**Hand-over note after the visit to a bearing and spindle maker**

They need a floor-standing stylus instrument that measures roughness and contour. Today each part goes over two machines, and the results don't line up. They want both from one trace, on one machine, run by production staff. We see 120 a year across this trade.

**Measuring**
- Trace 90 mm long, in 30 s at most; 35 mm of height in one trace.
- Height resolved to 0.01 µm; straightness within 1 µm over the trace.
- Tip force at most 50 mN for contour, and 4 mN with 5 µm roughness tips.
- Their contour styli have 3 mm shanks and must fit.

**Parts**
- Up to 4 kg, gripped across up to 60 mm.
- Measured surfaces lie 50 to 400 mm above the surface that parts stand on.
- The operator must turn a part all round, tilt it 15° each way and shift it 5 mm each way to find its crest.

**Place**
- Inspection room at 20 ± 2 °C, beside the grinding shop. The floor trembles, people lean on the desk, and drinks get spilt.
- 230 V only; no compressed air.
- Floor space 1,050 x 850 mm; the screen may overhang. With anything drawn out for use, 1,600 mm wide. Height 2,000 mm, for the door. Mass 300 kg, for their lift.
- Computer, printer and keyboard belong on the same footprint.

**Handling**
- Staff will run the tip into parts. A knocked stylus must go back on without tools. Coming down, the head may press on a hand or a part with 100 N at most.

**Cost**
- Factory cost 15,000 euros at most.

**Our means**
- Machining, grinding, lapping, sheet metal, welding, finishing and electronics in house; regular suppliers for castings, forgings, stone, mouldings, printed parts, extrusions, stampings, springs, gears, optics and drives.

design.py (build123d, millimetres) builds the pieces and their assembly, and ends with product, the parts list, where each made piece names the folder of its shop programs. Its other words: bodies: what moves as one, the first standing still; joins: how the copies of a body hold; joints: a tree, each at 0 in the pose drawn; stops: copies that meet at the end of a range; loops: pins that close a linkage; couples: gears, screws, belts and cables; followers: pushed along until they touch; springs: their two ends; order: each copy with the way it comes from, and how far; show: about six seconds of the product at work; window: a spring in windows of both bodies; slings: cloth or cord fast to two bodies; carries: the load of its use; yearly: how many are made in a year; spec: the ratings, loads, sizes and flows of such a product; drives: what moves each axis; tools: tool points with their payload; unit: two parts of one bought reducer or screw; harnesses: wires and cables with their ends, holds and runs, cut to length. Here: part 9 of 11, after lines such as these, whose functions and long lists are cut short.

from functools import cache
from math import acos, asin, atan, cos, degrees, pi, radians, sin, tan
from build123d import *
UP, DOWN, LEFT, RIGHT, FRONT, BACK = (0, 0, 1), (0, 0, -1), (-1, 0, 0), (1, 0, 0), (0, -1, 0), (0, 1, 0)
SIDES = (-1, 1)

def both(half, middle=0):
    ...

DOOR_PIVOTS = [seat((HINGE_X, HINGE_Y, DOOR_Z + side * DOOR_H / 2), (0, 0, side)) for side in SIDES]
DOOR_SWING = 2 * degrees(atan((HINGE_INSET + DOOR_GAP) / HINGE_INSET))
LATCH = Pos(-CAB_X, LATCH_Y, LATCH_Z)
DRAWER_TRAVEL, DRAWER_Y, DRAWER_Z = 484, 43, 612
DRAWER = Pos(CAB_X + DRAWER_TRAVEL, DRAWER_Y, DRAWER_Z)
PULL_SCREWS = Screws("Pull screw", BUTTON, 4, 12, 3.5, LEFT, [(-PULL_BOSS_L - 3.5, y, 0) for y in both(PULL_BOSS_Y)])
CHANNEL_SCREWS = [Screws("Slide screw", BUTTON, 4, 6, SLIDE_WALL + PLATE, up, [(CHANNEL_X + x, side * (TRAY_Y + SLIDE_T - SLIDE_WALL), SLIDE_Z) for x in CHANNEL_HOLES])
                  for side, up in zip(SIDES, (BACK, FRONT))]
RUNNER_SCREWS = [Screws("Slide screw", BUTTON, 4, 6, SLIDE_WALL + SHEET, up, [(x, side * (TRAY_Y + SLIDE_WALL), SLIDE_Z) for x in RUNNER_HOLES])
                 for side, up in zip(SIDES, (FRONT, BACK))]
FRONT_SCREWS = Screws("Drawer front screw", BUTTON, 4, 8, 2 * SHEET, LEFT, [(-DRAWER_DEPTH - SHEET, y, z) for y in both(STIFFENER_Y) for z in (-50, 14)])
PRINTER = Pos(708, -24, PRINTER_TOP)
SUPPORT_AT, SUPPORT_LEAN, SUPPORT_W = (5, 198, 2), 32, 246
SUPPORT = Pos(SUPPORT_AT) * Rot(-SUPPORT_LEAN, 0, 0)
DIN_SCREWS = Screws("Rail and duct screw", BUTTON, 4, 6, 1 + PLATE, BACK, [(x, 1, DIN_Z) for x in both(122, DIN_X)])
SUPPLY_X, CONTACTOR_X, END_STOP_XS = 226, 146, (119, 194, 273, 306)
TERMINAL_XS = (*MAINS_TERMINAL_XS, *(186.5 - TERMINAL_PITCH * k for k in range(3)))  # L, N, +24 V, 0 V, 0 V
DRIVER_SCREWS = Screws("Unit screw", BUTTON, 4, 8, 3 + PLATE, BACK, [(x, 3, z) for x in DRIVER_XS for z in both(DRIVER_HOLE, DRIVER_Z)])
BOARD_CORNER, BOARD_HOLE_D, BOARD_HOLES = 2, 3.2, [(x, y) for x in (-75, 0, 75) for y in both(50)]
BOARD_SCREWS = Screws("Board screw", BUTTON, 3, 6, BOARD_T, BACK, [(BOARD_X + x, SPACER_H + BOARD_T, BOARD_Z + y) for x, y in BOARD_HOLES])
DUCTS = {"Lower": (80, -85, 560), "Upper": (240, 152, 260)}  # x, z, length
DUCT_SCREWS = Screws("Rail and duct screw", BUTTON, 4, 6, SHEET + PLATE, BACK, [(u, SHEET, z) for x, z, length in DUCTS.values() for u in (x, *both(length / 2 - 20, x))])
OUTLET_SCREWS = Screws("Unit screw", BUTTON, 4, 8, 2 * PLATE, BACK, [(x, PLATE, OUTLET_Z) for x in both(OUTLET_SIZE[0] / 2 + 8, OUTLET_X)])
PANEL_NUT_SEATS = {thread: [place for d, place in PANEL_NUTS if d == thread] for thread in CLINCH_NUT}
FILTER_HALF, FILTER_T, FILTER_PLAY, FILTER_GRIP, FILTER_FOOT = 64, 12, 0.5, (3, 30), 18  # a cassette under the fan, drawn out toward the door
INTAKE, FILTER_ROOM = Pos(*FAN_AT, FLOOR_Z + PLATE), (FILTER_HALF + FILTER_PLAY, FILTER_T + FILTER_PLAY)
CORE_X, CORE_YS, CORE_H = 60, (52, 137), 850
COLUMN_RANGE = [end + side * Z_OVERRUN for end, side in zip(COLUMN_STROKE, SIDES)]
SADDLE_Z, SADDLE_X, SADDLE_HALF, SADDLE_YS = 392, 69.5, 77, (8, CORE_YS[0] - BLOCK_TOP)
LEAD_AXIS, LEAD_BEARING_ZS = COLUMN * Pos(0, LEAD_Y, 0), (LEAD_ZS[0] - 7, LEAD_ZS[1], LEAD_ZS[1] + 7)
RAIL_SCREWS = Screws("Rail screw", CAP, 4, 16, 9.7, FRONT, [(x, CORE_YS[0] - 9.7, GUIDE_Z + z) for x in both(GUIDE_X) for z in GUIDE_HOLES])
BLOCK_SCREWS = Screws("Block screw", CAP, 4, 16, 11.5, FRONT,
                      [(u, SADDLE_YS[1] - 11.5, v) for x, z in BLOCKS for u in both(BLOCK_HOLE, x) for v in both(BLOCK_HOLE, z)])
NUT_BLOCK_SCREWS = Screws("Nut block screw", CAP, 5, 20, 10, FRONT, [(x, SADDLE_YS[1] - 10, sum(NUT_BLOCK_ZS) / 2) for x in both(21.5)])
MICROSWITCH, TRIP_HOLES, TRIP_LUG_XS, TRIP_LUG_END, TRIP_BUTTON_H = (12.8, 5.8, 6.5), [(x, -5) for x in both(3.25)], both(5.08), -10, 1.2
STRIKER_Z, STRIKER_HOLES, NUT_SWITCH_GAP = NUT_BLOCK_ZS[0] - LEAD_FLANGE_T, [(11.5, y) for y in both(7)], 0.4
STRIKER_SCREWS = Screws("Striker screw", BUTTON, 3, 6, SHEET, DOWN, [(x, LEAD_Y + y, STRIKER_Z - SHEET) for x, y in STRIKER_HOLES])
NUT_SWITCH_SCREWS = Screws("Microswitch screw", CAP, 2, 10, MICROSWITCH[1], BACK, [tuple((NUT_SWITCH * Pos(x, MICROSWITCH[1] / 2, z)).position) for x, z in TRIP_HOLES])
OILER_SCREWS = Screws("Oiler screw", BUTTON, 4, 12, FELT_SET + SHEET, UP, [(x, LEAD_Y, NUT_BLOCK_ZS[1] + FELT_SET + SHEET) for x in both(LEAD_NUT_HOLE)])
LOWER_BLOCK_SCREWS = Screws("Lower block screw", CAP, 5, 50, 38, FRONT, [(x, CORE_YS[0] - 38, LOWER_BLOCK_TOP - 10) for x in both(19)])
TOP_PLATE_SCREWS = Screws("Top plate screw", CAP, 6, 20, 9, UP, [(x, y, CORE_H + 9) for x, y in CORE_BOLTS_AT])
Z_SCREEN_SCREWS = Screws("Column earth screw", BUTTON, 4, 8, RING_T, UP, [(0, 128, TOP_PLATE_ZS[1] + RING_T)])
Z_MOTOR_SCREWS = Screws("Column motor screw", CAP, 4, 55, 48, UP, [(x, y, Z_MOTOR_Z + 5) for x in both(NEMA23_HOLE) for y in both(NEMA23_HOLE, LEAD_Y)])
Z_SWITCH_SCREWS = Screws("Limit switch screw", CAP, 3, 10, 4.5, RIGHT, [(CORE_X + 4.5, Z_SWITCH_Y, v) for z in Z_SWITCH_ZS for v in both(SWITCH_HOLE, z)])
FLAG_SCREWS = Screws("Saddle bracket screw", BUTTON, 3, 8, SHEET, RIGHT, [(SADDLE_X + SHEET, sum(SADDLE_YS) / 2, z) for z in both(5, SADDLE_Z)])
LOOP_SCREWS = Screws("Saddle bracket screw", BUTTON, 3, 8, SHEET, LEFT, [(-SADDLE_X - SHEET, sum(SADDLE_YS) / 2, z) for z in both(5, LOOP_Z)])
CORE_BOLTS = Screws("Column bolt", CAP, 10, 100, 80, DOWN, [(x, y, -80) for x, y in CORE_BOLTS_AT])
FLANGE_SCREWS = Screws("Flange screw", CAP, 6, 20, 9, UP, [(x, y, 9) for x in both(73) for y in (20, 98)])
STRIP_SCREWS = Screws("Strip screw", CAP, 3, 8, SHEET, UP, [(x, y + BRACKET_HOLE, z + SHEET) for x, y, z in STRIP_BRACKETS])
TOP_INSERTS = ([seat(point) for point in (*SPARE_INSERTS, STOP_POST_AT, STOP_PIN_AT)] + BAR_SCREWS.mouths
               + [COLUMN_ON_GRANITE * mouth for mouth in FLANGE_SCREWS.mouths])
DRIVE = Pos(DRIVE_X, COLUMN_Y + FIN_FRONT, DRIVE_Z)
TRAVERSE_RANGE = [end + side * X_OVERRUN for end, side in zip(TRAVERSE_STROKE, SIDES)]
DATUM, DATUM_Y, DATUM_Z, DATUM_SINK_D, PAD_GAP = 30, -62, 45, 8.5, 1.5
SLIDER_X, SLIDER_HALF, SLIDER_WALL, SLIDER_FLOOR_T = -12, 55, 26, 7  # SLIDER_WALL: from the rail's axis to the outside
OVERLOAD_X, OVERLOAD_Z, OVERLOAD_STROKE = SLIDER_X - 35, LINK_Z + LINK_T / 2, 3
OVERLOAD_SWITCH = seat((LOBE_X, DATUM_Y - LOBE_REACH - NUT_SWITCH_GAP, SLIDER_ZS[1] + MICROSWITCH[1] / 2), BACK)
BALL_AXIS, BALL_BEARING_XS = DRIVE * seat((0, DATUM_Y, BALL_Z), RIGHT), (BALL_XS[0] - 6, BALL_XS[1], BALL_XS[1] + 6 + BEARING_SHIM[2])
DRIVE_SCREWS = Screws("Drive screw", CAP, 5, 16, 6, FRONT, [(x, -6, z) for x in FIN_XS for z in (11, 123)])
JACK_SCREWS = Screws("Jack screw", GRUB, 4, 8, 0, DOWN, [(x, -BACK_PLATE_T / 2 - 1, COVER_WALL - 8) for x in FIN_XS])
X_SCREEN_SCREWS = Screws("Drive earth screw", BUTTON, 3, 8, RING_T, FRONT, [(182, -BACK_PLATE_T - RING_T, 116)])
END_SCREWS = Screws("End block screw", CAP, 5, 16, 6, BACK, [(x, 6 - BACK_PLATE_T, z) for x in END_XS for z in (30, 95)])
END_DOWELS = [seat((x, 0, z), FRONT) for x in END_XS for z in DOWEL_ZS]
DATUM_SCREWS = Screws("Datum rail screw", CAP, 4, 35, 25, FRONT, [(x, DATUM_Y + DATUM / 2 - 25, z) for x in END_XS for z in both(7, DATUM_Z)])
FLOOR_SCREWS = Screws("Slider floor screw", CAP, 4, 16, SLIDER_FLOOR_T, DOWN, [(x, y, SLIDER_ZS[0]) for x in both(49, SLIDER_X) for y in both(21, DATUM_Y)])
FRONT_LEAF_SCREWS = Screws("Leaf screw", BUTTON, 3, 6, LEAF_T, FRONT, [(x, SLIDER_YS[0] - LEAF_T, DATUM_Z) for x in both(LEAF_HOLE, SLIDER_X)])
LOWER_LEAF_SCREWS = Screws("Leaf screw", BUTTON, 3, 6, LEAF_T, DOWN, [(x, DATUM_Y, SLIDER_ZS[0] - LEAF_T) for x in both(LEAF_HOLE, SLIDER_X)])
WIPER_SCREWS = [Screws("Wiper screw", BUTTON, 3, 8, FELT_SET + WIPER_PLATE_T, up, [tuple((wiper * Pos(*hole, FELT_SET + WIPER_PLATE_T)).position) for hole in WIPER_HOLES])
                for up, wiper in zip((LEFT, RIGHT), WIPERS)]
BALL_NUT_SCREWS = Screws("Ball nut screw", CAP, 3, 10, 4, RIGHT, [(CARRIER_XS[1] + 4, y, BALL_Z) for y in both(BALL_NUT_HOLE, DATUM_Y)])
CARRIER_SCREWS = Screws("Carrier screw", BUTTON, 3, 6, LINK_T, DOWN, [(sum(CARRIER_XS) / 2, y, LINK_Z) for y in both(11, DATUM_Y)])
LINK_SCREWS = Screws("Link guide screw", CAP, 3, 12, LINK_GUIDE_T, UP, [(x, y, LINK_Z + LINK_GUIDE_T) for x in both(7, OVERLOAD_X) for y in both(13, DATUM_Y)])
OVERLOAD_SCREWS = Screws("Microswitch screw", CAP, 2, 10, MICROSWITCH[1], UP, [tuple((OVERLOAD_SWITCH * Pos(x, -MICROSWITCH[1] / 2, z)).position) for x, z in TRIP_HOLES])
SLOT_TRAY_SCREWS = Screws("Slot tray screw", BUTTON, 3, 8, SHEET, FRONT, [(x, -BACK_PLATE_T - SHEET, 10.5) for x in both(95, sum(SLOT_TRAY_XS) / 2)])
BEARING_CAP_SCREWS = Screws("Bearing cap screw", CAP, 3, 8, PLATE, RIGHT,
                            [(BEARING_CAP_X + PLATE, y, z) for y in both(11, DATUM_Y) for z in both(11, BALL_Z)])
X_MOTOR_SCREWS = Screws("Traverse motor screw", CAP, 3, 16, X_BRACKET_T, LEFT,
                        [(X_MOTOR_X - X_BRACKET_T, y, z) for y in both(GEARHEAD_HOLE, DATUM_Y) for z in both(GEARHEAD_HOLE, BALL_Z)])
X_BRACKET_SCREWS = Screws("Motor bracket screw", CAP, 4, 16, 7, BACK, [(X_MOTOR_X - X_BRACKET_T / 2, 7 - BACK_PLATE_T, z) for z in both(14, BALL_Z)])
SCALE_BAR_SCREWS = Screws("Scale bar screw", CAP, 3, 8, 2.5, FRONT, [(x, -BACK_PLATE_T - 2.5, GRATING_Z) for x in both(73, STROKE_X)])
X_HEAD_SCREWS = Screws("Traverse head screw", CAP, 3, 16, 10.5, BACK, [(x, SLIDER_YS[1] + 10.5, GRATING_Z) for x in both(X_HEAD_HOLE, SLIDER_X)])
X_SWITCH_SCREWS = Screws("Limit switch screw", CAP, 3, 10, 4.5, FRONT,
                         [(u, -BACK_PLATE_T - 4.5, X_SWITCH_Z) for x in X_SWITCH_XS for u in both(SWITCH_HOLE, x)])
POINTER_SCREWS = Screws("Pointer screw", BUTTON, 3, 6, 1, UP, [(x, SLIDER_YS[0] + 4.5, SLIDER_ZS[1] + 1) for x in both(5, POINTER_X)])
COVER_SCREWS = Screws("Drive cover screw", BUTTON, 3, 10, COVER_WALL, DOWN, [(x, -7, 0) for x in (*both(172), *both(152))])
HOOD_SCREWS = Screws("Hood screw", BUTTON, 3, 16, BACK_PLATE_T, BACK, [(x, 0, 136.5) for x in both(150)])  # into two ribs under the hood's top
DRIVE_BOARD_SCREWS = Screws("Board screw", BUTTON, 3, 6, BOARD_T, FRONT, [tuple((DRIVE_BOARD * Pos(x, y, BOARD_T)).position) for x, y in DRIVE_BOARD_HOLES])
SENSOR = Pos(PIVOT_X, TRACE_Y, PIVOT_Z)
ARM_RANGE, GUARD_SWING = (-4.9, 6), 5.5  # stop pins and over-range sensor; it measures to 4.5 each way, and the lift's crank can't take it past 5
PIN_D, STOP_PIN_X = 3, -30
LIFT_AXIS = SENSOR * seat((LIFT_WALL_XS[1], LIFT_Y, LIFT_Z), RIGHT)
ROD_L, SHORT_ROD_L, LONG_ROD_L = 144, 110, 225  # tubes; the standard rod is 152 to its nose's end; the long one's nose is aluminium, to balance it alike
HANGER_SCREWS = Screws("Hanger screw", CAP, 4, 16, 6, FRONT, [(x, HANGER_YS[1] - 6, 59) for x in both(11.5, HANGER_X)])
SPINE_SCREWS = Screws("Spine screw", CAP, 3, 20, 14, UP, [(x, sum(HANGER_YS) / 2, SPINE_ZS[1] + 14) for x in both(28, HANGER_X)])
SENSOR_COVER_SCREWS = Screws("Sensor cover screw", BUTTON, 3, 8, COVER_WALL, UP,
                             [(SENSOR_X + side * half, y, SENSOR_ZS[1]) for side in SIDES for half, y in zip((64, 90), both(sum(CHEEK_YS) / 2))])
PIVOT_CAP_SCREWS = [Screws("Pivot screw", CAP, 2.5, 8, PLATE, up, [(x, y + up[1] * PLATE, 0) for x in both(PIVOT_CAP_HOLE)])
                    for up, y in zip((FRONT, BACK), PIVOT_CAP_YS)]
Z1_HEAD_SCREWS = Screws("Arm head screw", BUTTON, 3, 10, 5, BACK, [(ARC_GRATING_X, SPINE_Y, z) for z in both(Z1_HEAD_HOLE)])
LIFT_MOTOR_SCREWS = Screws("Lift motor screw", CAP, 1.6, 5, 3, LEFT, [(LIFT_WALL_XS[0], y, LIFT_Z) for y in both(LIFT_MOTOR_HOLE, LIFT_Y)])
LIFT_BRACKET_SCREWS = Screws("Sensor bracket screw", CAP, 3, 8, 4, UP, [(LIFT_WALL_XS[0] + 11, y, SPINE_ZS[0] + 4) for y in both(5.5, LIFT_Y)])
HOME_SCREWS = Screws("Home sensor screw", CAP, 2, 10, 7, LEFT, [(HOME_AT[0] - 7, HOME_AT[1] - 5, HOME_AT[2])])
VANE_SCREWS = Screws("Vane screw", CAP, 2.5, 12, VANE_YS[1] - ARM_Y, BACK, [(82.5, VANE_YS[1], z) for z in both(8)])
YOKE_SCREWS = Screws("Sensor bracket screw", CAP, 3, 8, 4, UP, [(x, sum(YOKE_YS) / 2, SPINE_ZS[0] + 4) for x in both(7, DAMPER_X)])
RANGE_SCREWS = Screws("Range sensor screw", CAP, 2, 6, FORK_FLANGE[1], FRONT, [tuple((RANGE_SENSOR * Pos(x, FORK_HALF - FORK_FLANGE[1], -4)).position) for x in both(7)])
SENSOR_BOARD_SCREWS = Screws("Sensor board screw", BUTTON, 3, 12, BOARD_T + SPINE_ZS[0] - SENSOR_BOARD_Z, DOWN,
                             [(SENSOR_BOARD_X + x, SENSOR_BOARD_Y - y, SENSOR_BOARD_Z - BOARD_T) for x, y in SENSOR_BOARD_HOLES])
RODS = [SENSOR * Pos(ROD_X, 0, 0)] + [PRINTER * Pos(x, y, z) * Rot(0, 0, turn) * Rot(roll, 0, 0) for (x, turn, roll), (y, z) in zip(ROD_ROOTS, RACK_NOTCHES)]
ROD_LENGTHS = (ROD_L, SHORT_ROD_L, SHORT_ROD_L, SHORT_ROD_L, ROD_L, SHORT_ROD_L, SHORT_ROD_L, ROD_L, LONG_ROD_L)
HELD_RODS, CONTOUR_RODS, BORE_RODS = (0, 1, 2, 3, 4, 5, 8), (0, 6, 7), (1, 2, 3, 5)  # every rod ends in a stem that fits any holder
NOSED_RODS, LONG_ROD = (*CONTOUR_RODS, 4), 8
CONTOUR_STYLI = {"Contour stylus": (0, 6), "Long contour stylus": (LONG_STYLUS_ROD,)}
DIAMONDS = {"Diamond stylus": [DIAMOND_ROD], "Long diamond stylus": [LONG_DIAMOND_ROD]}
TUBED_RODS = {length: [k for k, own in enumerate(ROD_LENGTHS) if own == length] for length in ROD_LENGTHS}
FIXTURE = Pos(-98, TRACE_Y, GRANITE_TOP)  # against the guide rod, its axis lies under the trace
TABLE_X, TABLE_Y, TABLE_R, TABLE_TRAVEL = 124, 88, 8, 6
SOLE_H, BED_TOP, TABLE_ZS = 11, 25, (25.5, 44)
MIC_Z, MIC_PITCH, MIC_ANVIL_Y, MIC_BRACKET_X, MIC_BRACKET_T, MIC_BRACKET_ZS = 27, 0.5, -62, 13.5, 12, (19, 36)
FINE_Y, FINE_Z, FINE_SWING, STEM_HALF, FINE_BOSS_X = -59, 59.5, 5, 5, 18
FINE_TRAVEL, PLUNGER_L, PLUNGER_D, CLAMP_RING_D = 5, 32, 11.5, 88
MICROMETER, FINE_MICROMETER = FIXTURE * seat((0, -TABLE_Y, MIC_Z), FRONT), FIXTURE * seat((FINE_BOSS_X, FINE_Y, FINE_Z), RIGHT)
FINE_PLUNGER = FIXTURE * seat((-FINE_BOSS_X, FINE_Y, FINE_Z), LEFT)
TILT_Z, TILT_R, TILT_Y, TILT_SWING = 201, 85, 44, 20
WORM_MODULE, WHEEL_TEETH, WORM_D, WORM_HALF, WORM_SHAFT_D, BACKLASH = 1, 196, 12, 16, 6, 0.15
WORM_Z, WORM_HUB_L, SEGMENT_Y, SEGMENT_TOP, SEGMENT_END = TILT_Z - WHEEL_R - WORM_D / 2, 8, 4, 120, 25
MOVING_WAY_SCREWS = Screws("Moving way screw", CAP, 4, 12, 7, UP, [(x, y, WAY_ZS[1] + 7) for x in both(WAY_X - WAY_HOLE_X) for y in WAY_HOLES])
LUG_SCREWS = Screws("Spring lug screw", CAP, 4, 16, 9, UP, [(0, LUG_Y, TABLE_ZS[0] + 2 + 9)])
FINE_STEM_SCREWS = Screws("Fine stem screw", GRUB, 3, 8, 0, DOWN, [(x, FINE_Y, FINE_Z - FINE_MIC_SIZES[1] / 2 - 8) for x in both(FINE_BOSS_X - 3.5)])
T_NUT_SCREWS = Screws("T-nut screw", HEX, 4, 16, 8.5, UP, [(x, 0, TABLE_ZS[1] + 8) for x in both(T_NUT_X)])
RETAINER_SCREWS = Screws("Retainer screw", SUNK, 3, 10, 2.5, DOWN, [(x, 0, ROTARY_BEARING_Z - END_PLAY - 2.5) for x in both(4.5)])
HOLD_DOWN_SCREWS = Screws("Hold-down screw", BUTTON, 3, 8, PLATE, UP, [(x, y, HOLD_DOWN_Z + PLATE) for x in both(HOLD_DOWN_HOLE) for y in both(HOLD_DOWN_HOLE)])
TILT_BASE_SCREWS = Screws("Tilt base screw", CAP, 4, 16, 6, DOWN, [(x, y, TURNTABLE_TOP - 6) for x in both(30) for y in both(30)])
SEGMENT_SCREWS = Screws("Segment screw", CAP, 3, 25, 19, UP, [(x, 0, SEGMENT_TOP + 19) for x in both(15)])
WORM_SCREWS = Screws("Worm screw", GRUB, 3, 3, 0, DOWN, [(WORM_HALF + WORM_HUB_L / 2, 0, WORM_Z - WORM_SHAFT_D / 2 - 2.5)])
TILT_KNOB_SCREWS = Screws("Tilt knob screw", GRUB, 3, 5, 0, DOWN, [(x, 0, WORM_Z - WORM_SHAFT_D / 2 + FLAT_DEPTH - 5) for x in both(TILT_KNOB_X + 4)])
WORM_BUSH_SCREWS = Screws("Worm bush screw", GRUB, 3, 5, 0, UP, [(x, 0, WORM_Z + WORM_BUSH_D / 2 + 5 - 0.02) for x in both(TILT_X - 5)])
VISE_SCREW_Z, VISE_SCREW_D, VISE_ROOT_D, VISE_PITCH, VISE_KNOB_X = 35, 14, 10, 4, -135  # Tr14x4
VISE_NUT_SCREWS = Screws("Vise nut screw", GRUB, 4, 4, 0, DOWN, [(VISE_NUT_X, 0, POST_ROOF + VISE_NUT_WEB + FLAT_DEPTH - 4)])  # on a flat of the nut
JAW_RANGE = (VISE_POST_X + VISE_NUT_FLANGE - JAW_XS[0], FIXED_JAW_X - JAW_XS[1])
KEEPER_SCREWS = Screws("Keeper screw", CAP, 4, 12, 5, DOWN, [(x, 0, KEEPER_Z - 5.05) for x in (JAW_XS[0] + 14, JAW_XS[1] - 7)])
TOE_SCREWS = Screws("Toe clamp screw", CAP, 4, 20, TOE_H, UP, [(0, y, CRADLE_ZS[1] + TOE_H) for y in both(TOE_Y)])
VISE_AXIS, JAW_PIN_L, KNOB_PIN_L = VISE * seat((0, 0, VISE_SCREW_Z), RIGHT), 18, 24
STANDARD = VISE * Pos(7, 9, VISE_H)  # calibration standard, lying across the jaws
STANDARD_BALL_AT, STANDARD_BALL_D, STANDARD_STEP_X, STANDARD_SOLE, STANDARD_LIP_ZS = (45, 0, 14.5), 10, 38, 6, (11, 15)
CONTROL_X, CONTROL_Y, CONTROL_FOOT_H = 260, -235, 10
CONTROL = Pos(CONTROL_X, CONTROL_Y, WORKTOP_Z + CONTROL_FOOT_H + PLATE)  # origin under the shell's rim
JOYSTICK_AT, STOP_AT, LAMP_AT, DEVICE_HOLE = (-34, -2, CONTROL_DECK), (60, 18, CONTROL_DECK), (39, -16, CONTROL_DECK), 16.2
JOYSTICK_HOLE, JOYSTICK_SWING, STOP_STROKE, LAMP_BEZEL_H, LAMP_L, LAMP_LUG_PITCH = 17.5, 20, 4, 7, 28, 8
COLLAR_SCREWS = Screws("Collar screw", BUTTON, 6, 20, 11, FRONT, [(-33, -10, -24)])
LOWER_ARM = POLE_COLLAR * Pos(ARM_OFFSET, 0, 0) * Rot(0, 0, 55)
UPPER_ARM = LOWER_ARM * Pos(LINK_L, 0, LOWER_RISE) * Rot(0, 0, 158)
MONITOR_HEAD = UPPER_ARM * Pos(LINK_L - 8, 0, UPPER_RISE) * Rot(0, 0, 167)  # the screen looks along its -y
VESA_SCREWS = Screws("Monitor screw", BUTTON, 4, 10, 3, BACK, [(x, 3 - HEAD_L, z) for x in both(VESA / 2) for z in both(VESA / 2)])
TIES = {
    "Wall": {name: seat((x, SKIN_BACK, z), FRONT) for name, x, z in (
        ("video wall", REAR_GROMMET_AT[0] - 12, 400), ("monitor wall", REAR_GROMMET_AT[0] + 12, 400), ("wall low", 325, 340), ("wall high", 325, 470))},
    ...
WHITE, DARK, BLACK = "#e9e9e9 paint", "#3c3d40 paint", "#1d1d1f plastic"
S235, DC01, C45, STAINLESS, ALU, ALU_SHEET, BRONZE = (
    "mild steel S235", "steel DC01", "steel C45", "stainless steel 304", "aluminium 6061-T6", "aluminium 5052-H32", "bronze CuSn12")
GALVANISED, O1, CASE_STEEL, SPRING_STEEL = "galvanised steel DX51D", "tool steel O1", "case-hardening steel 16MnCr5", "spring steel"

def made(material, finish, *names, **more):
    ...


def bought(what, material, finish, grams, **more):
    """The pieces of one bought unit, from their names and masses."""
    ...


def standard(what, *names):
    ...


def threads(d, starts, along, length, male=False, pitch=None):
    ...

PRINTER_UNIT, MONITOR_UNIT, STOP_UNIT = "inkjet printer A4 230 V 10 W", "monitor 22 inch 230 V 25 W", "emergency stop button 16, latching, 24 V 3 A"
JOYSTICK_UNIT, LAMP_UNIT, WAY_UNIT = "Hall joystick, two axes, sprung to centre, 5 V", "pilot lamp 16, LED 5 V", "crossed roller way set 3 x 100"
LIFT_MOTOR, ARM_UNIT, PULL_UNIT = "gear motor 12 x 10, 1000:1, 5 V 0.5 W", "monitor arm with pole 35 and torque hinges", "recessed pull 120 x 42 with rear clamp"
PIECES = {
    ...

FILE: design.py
    **bought(f"slotted spring pin ISO 8752 {PIN_D}x{JAW_PIN_L}", SPRING_STEEL, "blackened steel", {"Jaw pin": 0.7}),
    **bought(f"slotted spring pin ISO 8752 {PIN_D}x{KNOB_PIN_L}", SPRING_STEEL, "blackened steel", {"Knob pin": 0.9}),
    **standard(f"BALL {STANDARD_BALL_D}", "Calibration ball"),
    # Desk
    **made("PA12", WHITE, "Control shell"),
    **made(DC01, WHITE, "Control base"),
    **made(S235, "zinc steel", "Control weight"),
    **bought("snap-in strain relief bush 12 for cable 5.4", "PA6", BLACK, {"Cable bush": 1}),
    **standard(f"FOOT 20x{CONTROL_FOOT_H}", "Control foot"),
    **bought(JOYSTICK_UNIT, "PA6-GF30", BLACK, {"Joystick base": 70},
             threads=threads(3, [(x, y, 0) for x in both(JOYSTICK_HOLE) for y in both(JOYSTICK_HOLE)], UP, 4.2)),
    **bought(JOYSTICK_UNIT, "PA6-GF30", BLACK, {"Joystick handle": 40}),
    **bought("ring nut M16x1", "PA6", BLACK, {"Device nut": 0.6}, threads=threads(16, [(0, 0, 0)], UP, 4, pitch=1)),
    **bought(STOP_UNIT, "PA6", BLACK, {"Stop switch": 15}, threads=threads(16, [(0, 0, 0)], DOWN, 14, male=True, pitch=1)),
    **bought(STOP_UNIT, "PA6", "#d8262c plastic", {"Stop button": 6}),
    **bought("emergency stop legend ring 32", "PC", "#e8c320 plastic", {"Stop ring": 1}),
    **bought(LAMP_UNIT, "PC", BLACK, {"Power lamp": 10}, threads=threads(16, [(0, 0, 0)], DOWN, 14, male=True, pitch=1)),
    **bought(LAMP_UNIT, "PC", "#58e0a8 plastic", {"Lamp lens": 1}),
    **made("PC", "#f2f2f2 plastic", "Control foil"),
    **bought("desk mat", "rubber", "#0a3fc4 plastic", {"Mat": 150}),
    **bought("cordless keyboard", "ABS", "#2a2a2b plastic", {"Keyboard": 520}),
    **bought("cordless mouse", "ABS", "#2a2a2b plastic", {"Mouse": 80}),
    **bought(ARM_UNIT, "aluminium A380", "#222223 paint", {"Pole": 950, "Lower arm": 400, "Upper arm": 750, "Monitor head": 300}),
    **bought(ARM_UNIT, "aluminium A380", "#222223 paint", {"Pole collar": 250}, threads=threads(6, [mouth.position for mouth in COLLAR_SCREWS.mouths], BACK, 9)),
    **bought("cable clip for a pole of 35", "PA6", BLACK, {"Pole clip": 12}),
    **bought(MONITOR_UNIT, "ABS", BLACK, {"Monitor": 2000}, threads=threads(4, [(x, 0, z) for x, _, z in VESA_SCREWS.points], FRONT, 9)),
    **bought(MONITOR_UNIT, "soda-lime glass", "#e4e8ee plastic", {"Screen": 320}),
    **bought("HDMI plug with ferrite, moulded on its cable", "PVC", BLACK, {"Video plug": 35}),
    **bought("self-adhesive cable tie mount 19", "PA6", "white plastic", {f"{where} tie mount": 1 for where in TIES}),
}


# ================================================================ Product: bodies, joins and joints
def one(*names):
    return [f"{name}-1" for name in names]


def many(name, count):
    return [f"{name}-{k + 1}" for k in range(count)]


def mounts(where):
    return many(f"{where} tie mount", len(TIES[where]))


def screwed(*sets):
    return [copy for screws in sets for copy in screws.copies]


def join(kind, host, copies):
    return [[copy, host, kind] for copy in copies]


def at(place, point=(0, 0, 0)):
    return [round(v, 3) for v in (place * Pos(point)).position]


def way(place, direction=UP):
    return [round(v, 6) for v in (place * Pos(direction)).position - place.position]


def rod_parts(k):
    """The copies of one rod, by piece."""
    tube = {ROD_L: "Rod tube", SHORT_ROD_L: "Short rod tube", LONG_ROD_L: "Long rod tube"}[ROD_LENGTHS[k]]
    users = {"Rod holder": HELD_RODS, "Rod magnet": HELD_RODS, "Rod collar": HELD_RODS, "Rod nose": NOSED_RODS, "Bore nose": BORE_RODS,
             "Holder screw": HELD_RODS, "Rod stem": range(len(RODS)), "Light nose": [LONG_ROD], "Stylus screw": CONTOUR_RODS, **CONTOUR_STYLI, **DIAMONDS}
    parts = {name: [f"{name}-{rods.index(k) + 1}"] if k in rods else [] for name, rods in users.items()}
    parts["Seat ball"] = [f"Seat ball-{3 * HELD_RODS.index(k) + n}" for n in (1, 2, 3)] if k in HELD_RODS else []
    parts["Tube"] = [f"{tube}-{TUBED_RODS[ROD_LENGTHS[k]].index(k) + 1}"]
    return parts


def rod_copies(k):
    return sum(rod_parts(k).values(), [])


def rod_joins(k):
    parts = rod_parts(k)
    pairs = (("Light nose", "Tube"), ("Rod nose", "Tube"), ("Bore nose", "Tube"), ("Rod stem", "Tube"), ("Rod magnet", "Rod holder"),
             ("Rod collar", "Rod stem"), ("Seat ball", "Rod holder"), *((name, "Bore nose") for name in DIAMONDS))
    return [[a, b, "glue"] for first, second in pairs for a in parts[first] for b in parts[second]]


def joint(name, kind, on, moves, place, axis, span=None, **more):
    return {"name": name, "type": kind, "on": on, "moves": moves, "at": at(place), "axis": list(axis), **({"range": list(span)} if span else {}), **more}


SPARE_RODS = range(1, len(RODS))
BODIES = {
    "frame": one("Granite base"),
    "saddle": one("Saddle", "Nut block", "Lead nut", "Limit flag", "Loop bracket", "Back plate", "Left end block", "Right end block", "Datum rail",
                  "Bearing cap", "Motor bracket", "Traverse motor", "Scale bar", "Traverse grating", "Drive cover", "Scale panel", "Scale pane", "Slot tray")
    + many("Guide block", 4) + many("Traverse bearing outer", 3) + many("Traverse buffer", 2) + many("Traverse switch", 2) + mounts("Drive")
    + one("Drive board", "Oiler felt", "Oiler plate") + many("Oiler sleeve", 2) + screwed(OILER_SCREWS) + many("Drive board spacer", 2) + many("End block dowel", len(END_DOWELS))
    + one("Nut striker", "Nut switch", "Nut switch button", "Bearing shim") + many("Nut guide", 2) + many("Hood insert", 2)
    + screwed(STRIKER_SCREWS, NUT_SWITCH_SCREWS, JACK_SCREWS, HOOD_SCREWS, X_SCREEN_SCREWS, SLOT_TRAY_SCREWS)
    + screwed(BLOCK_SCREWS, NUT_BLOCK_SCREWS, FLAG_SCREWS, LOOP_SCREWS, DRIVE_SCREWS, END_SCREWS, DATUM_SCREWS, BEARING_CAP_SCREWS,
              X_BRACKET_SCREWS, X_MOTOR_SCREWS, SCALE_BAR_SCREWS, X_SWITCH_SCREWS, COVER_SCREWS, DRIVE_BOARD_SCREWS),
    "column rotor": one("Lead screw", "Column lock nut", "Column coupling", "Column motor shaft") + many("Column bearing inner", 3),
    "traverse rotor": one("Ball screw", "Traverse lock nut", "Traverse coupling", "Traverse motor shaft") + many("Traverse bearing inner", 3),
    "slider": one("Slider", "Slider floor", "Link guide", "Overload spring", "Overload switch", "Traverse read head", "Limit dog", "Pointer", "Hanger", "Sensor base",
                  "Sensor front cover", "Sensor rear cover", "Arm read head", "Lift bracket", "Lift motor", "Home sensor", "Sensor board", "Pivot spring")
    + many("Sensor board sleeve", 2) + many("Rail wiper", 2) + many("Wiper sleeve", 4) + many("Wiper plate", 2)
    + one("Damper yoke", "Range sensor", "Left bellows", "Right bellows") + many("Damper magnet", 2) + screwed(YOKE_SCREWS, RANGE_SCREWS)
    + many("Slide pad", 5) + many("Pad plunger", 4) + many("Leaf spring", 2) + many("Pivot bearing outer", 2) + many("Pivot cap", 2) + many("Arm stop", 2) + mounts("Slider")
    + screwed(FLOOR_SCREWS, FRONT_LEAF_SCREWS, LOWER_LEAF_SCREWS, LINK_SCREWS, OVERLOAD_SCREWS, X_HEAD_SCREWS, POINTER_SCREWS, HANGER_SCREWS,
              SPINE_SCREWS, SENSOR_COVER_SCREWS, *PIVOT_CAP_SCREWS, Z1_HEAD_SCREWS, LIFT_BRACKET_SCREWS, LIFT_MOTOR_SCREWS, HOME_SCREWS, SENSOR_BOARD_SCREWS, *WIPER_SCREWS),
    "arm": one("Sensor arm", "Seat plate", "Seat funnel", "Pivot shaft", "Arm screw", "Arm magnet", "Follower pin", "Tail rod", "Balance weight", "Weight screw", "Arm grating")
    + one("Damper vane") + many("Vane sleeve", 2) + screwed(VANE_SCREWS) + many("Pivot bearing inner", 2) + rod_copies(0),
    "lift rotor": one("Lift motor shaft", "Lift disc", "Lift disc screw", "Lift pin"),
    "ball nut": one("Ball nut", "Nut carrier", "Drive link") + screwed(BALL_NUT_SCREWS, CARRIER_SCREWS),
    "overload button": one("Overload button"),
    "cross thimble": one("Micrometer thimble"),
    "table": one("Table top", "Spring lug", "Rotary base", "Hold-down ring", "Table bearing outer", "Fine sleeve", "Plunger barrel") + many("Moving way", 2) + many("T-nut", 2)
    + screwed(MOVING_WAY_SCREWS, LUG_SCREWS, T_NUT_SCREWS, FINE_STEM_SCREWS, HOLD_DOWN_SCREWS),
    "fine thimble": one("Fine thimble"),
    "plunger": one("Plunger pin"),
    "clamp ring": one("Clamp ring", "Lock screw", "Lock rod", "Table bearing inner"),  # the lock screw is tight; half a turn back frees the turntable
    "turntable": one("Turntable", "Retainer", "Tilt base") + ["Lock screw-2", "Lock rod-2"] + many("Worm bush", 2) + screwed(RETAINER_SCREWS, TILT_BASE_SCREWS, WORM_BUSH_SCREWS),
    "worm": one("Worm", "Worm shaft") + many("Tilt knob", 2) + screwed(WORM_SCREWS, TILT_KNOB_SCREWS),
    "cradle": one("Cradle", "Worm segment", "Vise body", "Vise nut") + many("Toe clamp", 2) + screwed(SEGMENT_SCREWS, TOE_SCREWS, VISE_NUT_SCREWS),
    "vise spindle": one("Vise screw", "Vise knob", "Knob pin"),
    "jaw": one("Vise jaw", "Jaw keeper", "Jaw pin") + screwed(KEEPER_SCREWS),
    "standard": one("Calibration block", "Calibration ball", "Gauge block"),
    "door": one("Door", "Latch body") + ["Earth stud-5", "Earth nut-5"],
    "latch": one("Latch lever", "Latch cam", "Latch cam screw"),
    "drawer": one("Drawer tray", "Drawer front", "Drawer pull", "Pull clamp", "Printer", "Manual bag") + many("Drawer stiffener", 2)
    + many("Slide runner", 2) + many("Tray nut", 6) + many("Stiffener nut", 4) + mounts("Tray") + screwed(*RUNNER_SCREWS, FRONT_SCREWS, PULL_SCREWS),
    "paper support": one("Paper support"),
    "paper": one("Paper"),
    "filter": one("Fan filter"),
    "rack": many("Rack side", 2) + many("Rack bar", 2),
    **{f"rod {k}": rod_copies(k) for k in SPARE_RODS},
    "joystick": one("Joystick handle"),
    "stop button": one("Stop button"),
    "lower arm": one("Lower arm"),
    "upper arm": one("Upper arm"),
    "monitor": one("Monitor head", "Monitor", "Screen", "Video plug") + screwed(VESA_SCREWS),
}

RAIL_UNITS = one("Power supply", "Contactor") + many("Terminal", len(TERMINAL_XS)) + many("Earth terminal", 2) + many("Rail end stop", len(END_STOP_XS))
PLATE_NUTS = many("Plate nut", len(PANEL_NUT_SEATS[4])) + many("Spacer nut", len(PANEL_NUT_SEATS[3]))
JOINS = [
    *join("weld", "Front leg-1", ["Long rail-1", "Long rail-3", "Cross rail-1", "Cross rail-3", "Foot plate-1"]),
    *join("weld", "Front leg-2", ["Long rail-1", "Long rail-3", "Cross rail-2", "Cross rail-4", "Foot plate-2"]),
    *join("weld", "Rear leg-1", ["Long rail-2", "Long rail-4", "Cross rail-1", "Cross rail-3", "Foot plate-3", "Back panel-1"]),
    *join("weld", "Rear leg-2", ["Long rail-2", "Long rail-4", "Cross rail-2", "Cross rail-4", "Foot plate-4", "Back panel-1"]),
    *join("weld", "Cross rail-5", ["Long rail-3", "Long rail-4", *many("Slide carrier", 2)]),
    *join("weld", "Cross rail-6", ["Long rail-3", "Long rail-4", *many("Slide carrier", 2)]),
    *join("weld", "Cross rail-4", many("Slide carrier", 2)),
    *join("weld", "Floor pan-1", ["Long rail-1", "Long rail-2"]),
    *[[host, bearer, "weld"] for bearer, rail in zip(many("Worktop bearer", 3), ("Long rail-3", "Cross rail-3", "Cross rail-4")) for host in (rail, "Worktop-1")],
    ["Cable riser-1", "Long rail-3", "weld"],
    *join("weld", "Recess panel-1", ["Long rail-1", "Front skin-1", *many("Post cheek", 2)]),
    *join("weld", "Front skin-1", one("Left side", "Right side", "Apron") + many("Post cheek", 2)),
    *join("weld", "Worktop-1", one("Left side", "Right side", "Apron", "Back panel")),
    *join("weld", "Back panel-1", one("Left side", "Right side")),
    *join("weld", "Left side-1", one("Door stop") + many("Hinge lug", 2)),
    *join("weld", "Rear leg-1", many("Pole pad", 2)),
    *join("press", "Back panel-1", many("Rear cover nut", 6)),  # all clinch nuts lock in their sheet as it flows into their groove
    *join("press", "Mounting plate-1", PLATE_NUTS),
    *[[nut, f"Slide carrier-{1 + k // 3}", "press"] for k, nut in enumerate(many("Carrier nut", 6))],
    *[[nut, f"Front leg-{1 + k // 2}", "crimp"] for k, nut in enumerate(many("Leg nut", 4))],  # pulled up as blind rivets
    *[[f"Foot sole-{k}", f"Levelling foot-{k}", "glue"] for k in (1, 2, 3, 4)],
    *join("snap", "Back panel-1", one("Mains inlet", "Breaker", "Rear grommet")),
    ["Worktop grommet-1", "Worktop-1", "snap"],
    ["Inlet boot-1", "Mains inlet-1", "press"],
    ["Breaker boot-1", "Breaker-1", "press"],
    *join("press", "Floor pan-1", many("Floor nut", 4)),
    *join("press", "Filter housing-1", many("Fan stud", 4)),
    *join("press", "Mounting plate-1", many("Mains cover stud", 4)),
    ["Latch body-1", "Door-1", "snap"],
    *join("press", "Drawer tray-1", many("Tray nut", 6)),
    *[[nut, f"Drawer stiffener-{1 + k // 2}", "press"] for k, nut in enumerate(many("Stiffener nut", 4))],
    *join("weld", "Drawer front-1", many("Drawer stiffener", 2)),
    *join("rests", "Drawer tray-1", one("Printer", "Manual bag")),
    *[[bar, side, "glue"] for bar in many("Rack bar", 2) for side in many("Rack side", 2)],
    *join("snap", "DIN rail-1", RAIL_UNITS),
    *[[f"{level} duct lid-1", f"{level} duct-1", "snap"] for level in DUCTS],
    *[[f"Earth stud-{k}", host, "weld"] for k, host in enumerate(one("Floor pan") * 3 + one("Mounting plate", "Door", "Floor pan", "Rear cover"), 1)],
    ["Computer-1", "Floor pan-1", "rests"],

    *[[pad, f"Cross rail-{5 + k // 2}", "glue"] for k, pad in enumerate(many("Isolating pad", 4))],
    *[["Granite base-1", pad, "rests"] for pad in many("Isolating pad", 4)],
    *join("glue", "Granite base-1", many("Base insert", len(TOP_INSERTS)) + many("Lifting insert", 4) + many("Column dowel", 2) + one("Stone seal")),
    *join("glue", "Column core-1", many("Foot insert", 4) + many("Head insert", 4) + many("Block insert", 2) + many("Switch insert", 4)
          + many("Rail insert", len(RAIL_SCREWS.points))),
    ["Guide rod-1", "Guide bar-1", "glue"],
    *join("weld", "Front strip-1", many("Strip bracket", 4) + one("Strip stiffener")),
    *join("press", "Lead screw-1", many("Column bearing inner", 3)),
    *join("clamp", "Column coupling-1", one("Lead screw", "Column motor shaft")),

    *join("press", "Slider-1", many("Slide pad", 5)),
    *join("press", "Back plate-1", many("End block dowel", len(END_DOWELS))),
    *join("press", "Ball screw-1", many("Traverse bearing inner", 3)),
    *join("clamp", "Traverse coupling-1", one("Ball screw", "Traverse motor shaft")),
    ["Traverse grating-1", "Scale bar-1", "glue"],
    *[glued for host in one("Slider floor", "Slot tray") for glued in join("glue", host, one("Left bellows", "Right bellows"))],
    *join("glue", "Scale panel-1", one("Drive cover", "Scale pane")),
    *join("press", "Drive cover-1", many("Hood insert", 2)),  # knurled
    *join("press", "Sensor arm-1", one("Follower pin", "Tail rod")),
    *join("glue", "Sensor arm-1", one("Seat plate", "Seat funnel", "Arm magnet", "Arm grating")),
    *join("press", "Pivot shaft-1", many("Pivot bearing inner", 2)),
    *join("press", "Sensor base-1", many("Arm stop", 2)),
    ["Lift pin-1", "Lift disc-1", "press"],
    *join("glue", "Damper yoke-1", many("Damper magnet", 2)),
    ["Rod magnet-1", "Arm magnet-1", "magnet"],  # across their air gap they draw the balls into the vees
    *[glued for k in range(len(RODS)) for glued in rod_joins(k)],

    *join("rests", "Granite base-1", one("Table sole", "Stylus guard")),
    ["Table bearing outer-1", "Rotary base-1", "press"],
    ["Table bearing inner-1", "Clamp ring-1", "press"],
    ["Vise nut-1", "Vise body-1", "press"],
    ["Jaw pin-1", "Vise jaw-1", "press"],
    *join("press", "Knob pin-1", one("Vise knob", "Vise screw")),
    *join("glue", "Calibration block-1", one("Calibration ball", "Gauge block")),

    *join("glue", "Control base-1", many("Control foot", 4)),
    *join("rests", "Worktop-1", one("Mat") + many("Control foot", 4)),
    *join("rests", "Mat-1", one("Keyboard", "Mouse")),
    *join("clamp", "Pole-1", one("Pole clip", "Pole collar")),
    ["Video plug-1", "Monitor-1", "press"],  # plugged in, and held by the socket's springs
    *join("press", "Column cap-1", many("Cap insert", 2)),  # these and the next are knurled inserts, melted in
    *join("press", "Control shell-1", many("Control insert", 4) + many("Control board insert", 4)),
    ["Control foil-1", "Control shell-1", "glue"],
    ["Cable bush-1", "Control base-1", "snap"],
    *[[mount, f"{host}-1", "glue"] for where, host in (("Wall", "Back panel"), ("Floor", "Floor pan"), ("Panel", "Mounting plate"), ("Tray", "Drawer tray"),
                                                       ("Column", "Column core"), ("Drive", "Back plate"), ("Riser", "Cable riser")) for mount in mounts(where)],
    *[[mount, host, "glue"] for mount, host in zip(mounts("Frame") + mounts("Slider"), ("Long rail-4", "Slider-1", "Slider floor-1"))],
]

RAISED = {"column": 150}  # the tip is clear of the fixtures
CLEARED = {"paper": 400, "rack": 600, "paper support": 90 + SUPPORT_LEAN}  # before the drawer shuts
TURNS = 360 / MIC_PITCH  # degrees of a micrometer for a millimetre
JOINTS = [
    joint("column", "slide", "frame", "saddle", LEAD_AXIS * Pos(0, 0, SADDLE_Z), UP, COLUMN_RANGE),
    joint("column screw", "hinge", "frame", "column rotor", LEAD_AXIS * Pos(0, 0, CORE_H), UP),

    joint("traverse", "slide", "saddle", "slider", DRIVE * Pos(SLIDER_X, DATUM_Y, DATUM_Z), RIGHT, TRAVERSE_RANGE),
    joint("traverse screw", "hinge", "saddle", "traverse rotor", BALL_AXIS, RIGHT),
    joint("lift", "hinge", "slider", "lift rotor", LIFT_AXIS, RIGHT, after=RAISED),
    joint("stylus", "hinge", "slider", "arm", SENSOR, BACK, ARM_RANGE, after=RAISED),
    joint("overload", "slide", "slider", "ball nut", DRIVE * Pos(OVERLOAD_X, DATUM_Y, OVERLOAD_Z), RIGHT, both(OVERLOAD_STROKE)),
    joint("overload button", "slide", "slider", "overload button", DRIVE * OVERLOAD_SWITCH, BACK, (0, TRIP_BUTTON_H - NUT_SWITCH_GAP)),
    joint("cross micrometer", "screw", "frame", "cross thimble", MICROMETER, BACK, both(TABLE_TRAVEL * TURNS), pitch=MIC_PITCH),
    joint("cross table", "slide", "frame", "table", FIXTURE * Pos(0, 0, BED_TOP), BACK, both(TABLE_TRAVEL)),
    joint("fine micrometer", "screw", "table", "fine thimble", FINE_MICROMETER, LEFT, both(FINE_TRAVEL * TURNS), pitch=MIC_PITCH),
    joint("fine turn", "hinge", "table", "clamp ring", FIXTURE * Pos(0, 0, FINE_Z), UP, both(FINE_SWING)),
    joint("fine plunger", "slide", "table", "plunger", FINE_PLUNGER, RIGHT, both(FINE_TRAVEL + 0.5)),
    joint("turn", "hinge", "clamp ring", "turntable", FIXTURE * Pos(0, 0, FINE_Z), UP, after=RAISED, holds_by=one("Lock rod", "Turntable")),
    joint("tilt knob", "hinge", "turntable", "worm", FIXTURE * Pos(0, 0, WORM_Z), RIGHT, both(TILT_SWING * WHEEL_TEETH), after=RAISED),
    joint("tilt", "hinge", "turntable", "cradle", FIXTURE * Pos(0, 0, TILT_Z), BACK, both(TILT_SWING), after=RAISED),
    joint("vise screw", "screw", "cradle", "vise spindle", VISE_AXIS, RIGHT, [360 * end / VISE_PITCH for end in JAW_RANGE], pitch=VISE_PITCH),
    joint("jaw", "slide", "cradle", "jaw", VISE_AXIS, RIGHT, JAW_RANGE),
    joint("standard", "slide", "cradle", "standard", STANDARD, FRONT, (0, 500), loose=True),
    joint("latch", "hinge", "door", "latch", LATCH, RIGHT, (0, 90), holds_by=one("Latch body", "Latch lever")),
    joint("door", "hinge", "frame", "door", DOOR_PIVOTS[0], DOWN, (0, DOOR_SWING), after={"latch": 90}),
    joint("filter", "slide", "frame", "filter", INTAKE * Pos(0, 0, FILTER_T / 2), LEFT, (0, 2 * FILTER_HALF), after={"latch": 90, "door": 90}, comes_out=True),
    joint("drawer", "slide", "frame", "drawer", DRAWER, RIGHT, (-DRAWER_TRAVEL, 0), after=CLEARED),
    joint("paper support", "hinge", "drawer", "paper support", PRINTER * SUPPORT, RIGHT, (0, CLEARED["paper support"]), holds_by=one("Printer", "Paper support")),
    joint("paper", "slide", "drawer", "paper", PRINTER * SUPPORT, way(SUPPORT), (0, CLEARED["paper"]), loose=True),
    joint("rack", "slide", "drawer", "rack", PRINTER, FRONT, (0, CLEARED["rack"]), loose=True),
    *[joint(f"rod {k}", "slide", "rack", f"rod {k}", RODS[k], UP, (0, 30), loose=True) for k in SPARE_RODS],
    joint("joystick", "ball", "frame", "joystick", CONTROL * Pos(JOYSTICK_AT), UP, both(JOYSTICK_SWING), holds_by=one("Joystick base", "Joystick handle")),
    joint("stop button", "slide", "frame", "stop button", CONTROL * Pos(STOP_AT), DOWN, (0, STOP_STROKE), holds_by=one("Stop switch", "Stop button")),
    joint("monitor swing", "hinge", "frame", "lower arm", LOWER_ARM, UP, (-90, 60), holds_by=one("Pole collar", "Lower arm")),
    joint("monitor elbow", "hinge", "lower arm", "upper arm", UPPER_ARM, UP, (-158, 30), holds_by=one("Lower arm", "Upper arm")),
    joint("monitor swivel", "hinge", "upper arm", "monitor", MONITOR_HEAD, UP, (-165, 15), holds_by=one("Upper arm", "Monitor head")),  # the arm also lifts and tilts
]


# ================================================================ Product: order of assembly
def put(copies, direction=None, travel=None, **more):
    """One step. A piece's name stands for its only copy."""
    if isinstance(copies, str):
        copies = one(copies) if copies in PIECES else [copies]
    return {"put": copies, **({"from": list(direction), "travel": travel} if direction else {}), **more}


def fasten(screws, place=Location()):
    return put(screws.copies, way(place, screws.up), screws.length + 5)


def bearing(name, k, direction, travel):
    return put([f"{name} bearing inner-{k}", f"{name} bearing outer-{k}"], direction, travel)


def unit(name, steps, direction=None, travel=None, **more):
    """A group that is built aside, and the step that brings it in."""
    return [{"group": name, "steps": steps}, put("@" + name, direction, travel, **more)]


def rod_steps(k):
    parts = rod_parts(k)
    moves = (("Rod stem", RIGHT), ("Rod collar", RIGHT), ("Rod holder", RIGHT), ("Holder screw", FRONT), ("Rod magnet", RIGHT), ("Seat ball", RIGHT), ("Rod nose", LEFT),
             ("Light nose", LEFT), ("Bore nose", LEFT), *((name, DOWN) for name in CONTOUR_STYLI), ("Stylus screw", LEFT), *((name, DOWN) for name in DIAMONDS))
    return [put(parts["Tube"])] + [put(parts[name], way(RODS[k], direction), 25) for name, direction in moves if parts[name]]


CABINET_STEPS = [
    put("Front leg-1"), put(["Cross rail-1", "Cross rail-3"], BACK, 60), put("Rear leg-1", BACK, 60), put(many("Long rail", 4), RIGHT, 60),
    *unit("floor", [put("Floor pan"), put(many("Floor nut", 4), DOWN, 10)], RIGHT, 850),
    put([*many("Earth stud", 3), "Earth stud-6"], UP, 30), put(["Front leg-2", "Rear leg-2"], RIGHT, 60), put(["Cross rail-2", "Cross rail-4"], RIGHT, 60),
    put(["Cross rail-5", "Cross rail-6"], UP, 60), put(many("Worktop bearer", 3), UP, 60), put("Cable riser", DOWN, 60), put(many("Foot plate", 4), DOWN, 40),
    *[step for k, side in enumerate(SIDES, 1)
      for step in unit(f"carrier {k}", [put(f"Slide carrier-{k}"), put(many("Carrier nut", 3 * k)[-3:], (0, side, 0), 40)], RIGHT, 750)],
    put(many("Pole pad", 2), BACK, 30), put("Recess panel", FRONT, 60), put(many("Post cheek", 2), FRONT, 120), put("Front skin", FRONT, 200),
    *unit("back", [put("Back panel"), put(many("Rear cover nut", 6), FRONT, 10)], BACK, 60),
    *unit("left wall", [put("Left side"), put(one("Door stop") + many("Hinge lug", 2), RIGHT, 30)], LEFT, 60),
    put("Right side", RIGHT, 60), put("Apron", FRONT, 100), put("Worktop", UP, 60),
    *[step for k in (1, 2, 3, 4) for step in unit(f"foot {k}", [put([f"Levelling foot-{k}", f"Foot sole-{k}"]), put(f"Foot nut-{k}", UP, 50)], DOWN, 50)],
    put(one("Mains inlet", "Breaker", "Rear grommet"), BACK, 60), put(one("Inlet boot", "Breaker boot"), path=[[0, -200, 0], [0, 0, 700]]), put("Worktop grommet", UP, 20), put(many("Leg nut", 4), BACK, 30),
    put(mounts("Wall") + mounts("Frame"), path=[[0, -10, 0], [0, -40, 0], [0, 0, 500]]),
    put(mounts("Riser"), path=[[0, 45, 0], [0, 0, -20], [-150, 0, 0], [0, 0, 300]]), put(mounts("Floor"), path=[[0, 0, 100], [0, -50, 0], [-900, 0, 0]]),
]
DOOR_STEPS = [  # pins and cam are handed in through the rear opening
    *unit("door leaf", [put("Door"), put("Earth stud-5", RIGHT, 30), put(one("Latch body", "Latch lever"), LEFT, 40)], LEFT, 60), put(many("Door washer", 2), LEFT, 30),
    *[put(f"Door pin-{k}", path=[[0, 0, -200 * side], [0, -25, 0], [450, 0, 0], [0, 200, 0]]) for k, side in enumerate(SIDES, 1)],
    *[put(name, path=[[10, 0, 0], [0, 120, 0], [450, 0, 0], [0, 500, 0]]) for name in ("Latch cam", "Latch cam screw")],
    put("Earth nut-3", UP, 30), put("Earth nut-5", RIGHT, 30),
]
PANEL_STEPS = [
    put("Mounting plate"), put(PLATE_NUTS + many("Mains cover stud", 4), FRONT, 15), put("Earth stud-4", BACK, 30),
    put(one("DIN rail", "Lower duct", "Upper duct", "Outlet strip") + many("Stepper driver", 2) + many("Board spacer", len(BOARD_HOLES)) + mounts("Panel"), BACK, 30),
    *map(fasten, (DIN_SCREWS, DUCT_SCREWS, DRIVER_SCREWS, OUTLET_SCREWS)), put("Main board", BACK, 30), fasten(BOARD_SCREWS),
    *[put(copy, BACK, 130) for copy in RAIL_UNITS],
]
DRAWER_FACE_STEPS = [
    put("Drawer front"),
    *[step for k in (1, 2) for step in unit(f"stiffener {k}", [put(f"Drawer stiffener-{k}"), put(many("Stiffener nut", 2 * k)[-2:], RIGHT, 20)], LEFT, 30)],
    put("Drawer pull", RIGHT, 40), put("Pull clamp", LEFT, 30), fasten(PULL_SCREWS),
]
DRAWER_STEPS = [
    *[put([f"Slide channel-{k}", f"Slide runner-{k}"], RIGHT, 750) for k in (1, 2)],
    *[put(screws.copies, path=[[0, -60 * side, 0], [750, 0, 0]]) for screws, side in zip(CHANNEL_SCREWS, SIDES)],
    *unit("tray", [put("Drawer tray"), put(many("Tray nut", 6)[:3], BACK, 10), put(many("Tray nut", 6)[3:], FRONT, 10),
                   put(mounts("Tray"), LEFT, 20)], RIGHT, 500), *map(fasten, RUNNER_SCREWS),
    *unit("drawer face", DRAWER_FACE_STEPS, RIGHT, 40),
    fasten(FRONT_SCREWS), put(one("Printer", "Paper support"), path=[[-5, 0, 0], [0, 0, 200]]), put("Manual bag", UP, 150), put("Paper", way(SUPPORT), 60),
    *unit("rod rack", [put("Rack side-1"), put(many("Rack bar", 2), RIGHT, 30), put("Rack side-2", RIGHT, 30)], UP, 60),
    *[step for k in SPARE_RODS for step in unit(f"spare rod {k}", rod_steps(k), UP, 150)],
]
COLUMN_STEPS = [
    put("Column core"), put(many("Foot insert", 4), DOWN, 40), put(many("Head insert", 4), UP, 30), put(many("Switch insert", 4), RIGHT, 20),
    put(many("Block insert", 2) + many("Rail insert", len(RAIL_SCREWS.points)), FRONT, 30),
    put(many("Guide rail", 2), FRONT, 30), fasten(RAIL_SCREWS), put(many("Guide block", 4)[::2], UP, 580),
    put("Lower block", FRONT, 50), fasten(LOWER_BLOCK_SCREWS), put("Column buffer-1", UP, 15),
    *unit("lead screw", [put(one("Lead screw", "Lead nut")), put("Nut striker", RIGHT, 30), fasten(STRIKER_SCREWS), put("Nut block", UP, 520), put(many("Nut guide", 2), DOWN, 25),
                         put("Oiler felt", UP, 520), put(many("Oiler sleeve", 2), UP, 520), put("Oiler plate", UP, 520), fasten(OILER_SCREWS)], UP, 800), bearing("Column", 1, DOWN, 30),
    put(many("Guide block", 4)[1::2], UP, 500), *unit("column head", [put("Top plate"), put("Column buffer-2", DOWN, 15)], UP, 60), fasten(TOP_PLATE_SCREWS),
    bearing("Column", 2, UP, 50), bearing("Column", 3, UP, 50), put("Column lock nut", UP, 30), put("Motor stool", UP, 40), put("Column coupling", UP, 40),
    put(one("Column motor", "Column motor shaft"), UP, 40), fasten(Z_MOTOR_SCREWS), fasten(Z_SCREEN_SCREWS),
    *unit("carriage", [put("Saddle"), put(one("Nut switch", "Nut switch button"), BACK, 20), fasten(NUT_SWITCH_SCREWS), fasten(JACK_SCREWS)], FRONT, 60),
    fasten(BLOCK_SCREWS), fasten(NUT_BLOCK_SCREWS),
    put(many("Column switch", 2) + one("Limit flag"), RIGHT, 20), fasten(Z_SWITCH_SCREWS), fasten(FLAG_SCREWS),
    put(one("Loop bracket", "Column tie mount"), LEFT, 20), fasten(LOOP_SCREWS), put(mounts("Column")[1:3], RIGHT, 30), put(mounts("Column")[3:], BACK, 30),
]
STONE_STEPS = [
    put("Granite base"), put(many("Base insert", len(TOP_INSERTS)) + many("Column dowel", 2), UP, 30), put("Stone seal", in_place="wound"),
    put(many("Lifting insert", 4)[:2], LEFT, 50), put(many("Lifting insert", 4)[2:], RIGHT, 50),
    put("Foot flange", UP, 30), fasten(FLANGE_SCREWS),
    *unit("column", COLUMN_STEPS, UP, 40), put(many("Column washer", 4), DOWN, 30), fasten(CORE_BOLTS),
    *unit("strip", [put("Front strip"), put(many("Strip bracket", 4) + one("Strip stiffener"), BACK, 20)], path=[[0, 0, 5], [0, -80, 0]]),
    put(STRIP_SCREWS.copies[:2], path=[[0, 0, 20], [200, 0, 0]]), put(STRIP_SCREWS.copies[2:], UP, 120),
]
SLIDER_STEPS = [
    put("Slider"), put(many("Slide pad", 5)[:3], DOWN, 50), put(many("Slide pad", 5)[3:], path=[[0, -10, 0], [0, 0, -40]]),
    put("Datum rail", DOWN, 50), put("Slider floor", DOWN, 20), fasten(FLOOR_SCREWS), put(mounts("Slider"), FRONT, 80),
    put(many("Pad plunger", 4)[:2], FRONT, 20), put(many("Pad plunger", 4)[2:], DOWN, 50),
    put("Leaf spring-1", FRONT, 20), fasten(FRONT_LEAF_SCREWS), put("Leaf spring-2", DOWN, 50), fasten(LOWER_LEAF_SCREWS),
    put(many("Rail wiper", 2), UP, 40), put(many("Wiper sleeve", 4)[:2], LEFT, 100), put(many("Wiper sleeve", 4)[2:], RIGHT, 100),
    put(many("Wiper plate", 2), UP, 40), *map(fasten, WIPER_SCREWS),
    put(one("Traverse read head", "Limit dog"), BACK, 20), fasten(X_HEAD_SCREWS), put("Pointer", UP, 20), fasten(POINTER_SCREWS),
    *unit("link", [put("Nut carrier"), put("Drive link", DOWN, 20), fasten(CARRIER_SCREWS)], UP, 20), put("Overload spring", UP, 20), put("Link guide", UP, 20), fasten(LINK_SCREWS),
    put(one("Overload switch", "Overload button"), FRONT, 20), fasten(OVERLOAD_SCREWS),
]
TRAVERSE_STEPS = [
    *SLIDER_STEPS, put(one("Ball screw", "Ball nut"), RIGHT, 260), fasten(BALL_NUT_SCREWS),
    bearing("Traverse", 1, LEFT, 20), put("Left end block", LEFT, 30), put("Right end block", RIGHT, 50),
    bearing("Traverse", 2, RIGHT, 40), put("Bearing shim", RIGHT, 40), bearing("Traverse", 3, RIGHT, 40), put("Traverse lock nut", RIGHT, 30), put("Bearing cap", RIGHT, 30),
    fasten(BEARING_CAP_SCREWS), put("Traverse coupling", RIGHT, 20), put("Traverse buffer-1", RIGHT, 15), put("Traverse buffer-2", LEFT, 15),
    fasten(DATUM_SCREWS),
]
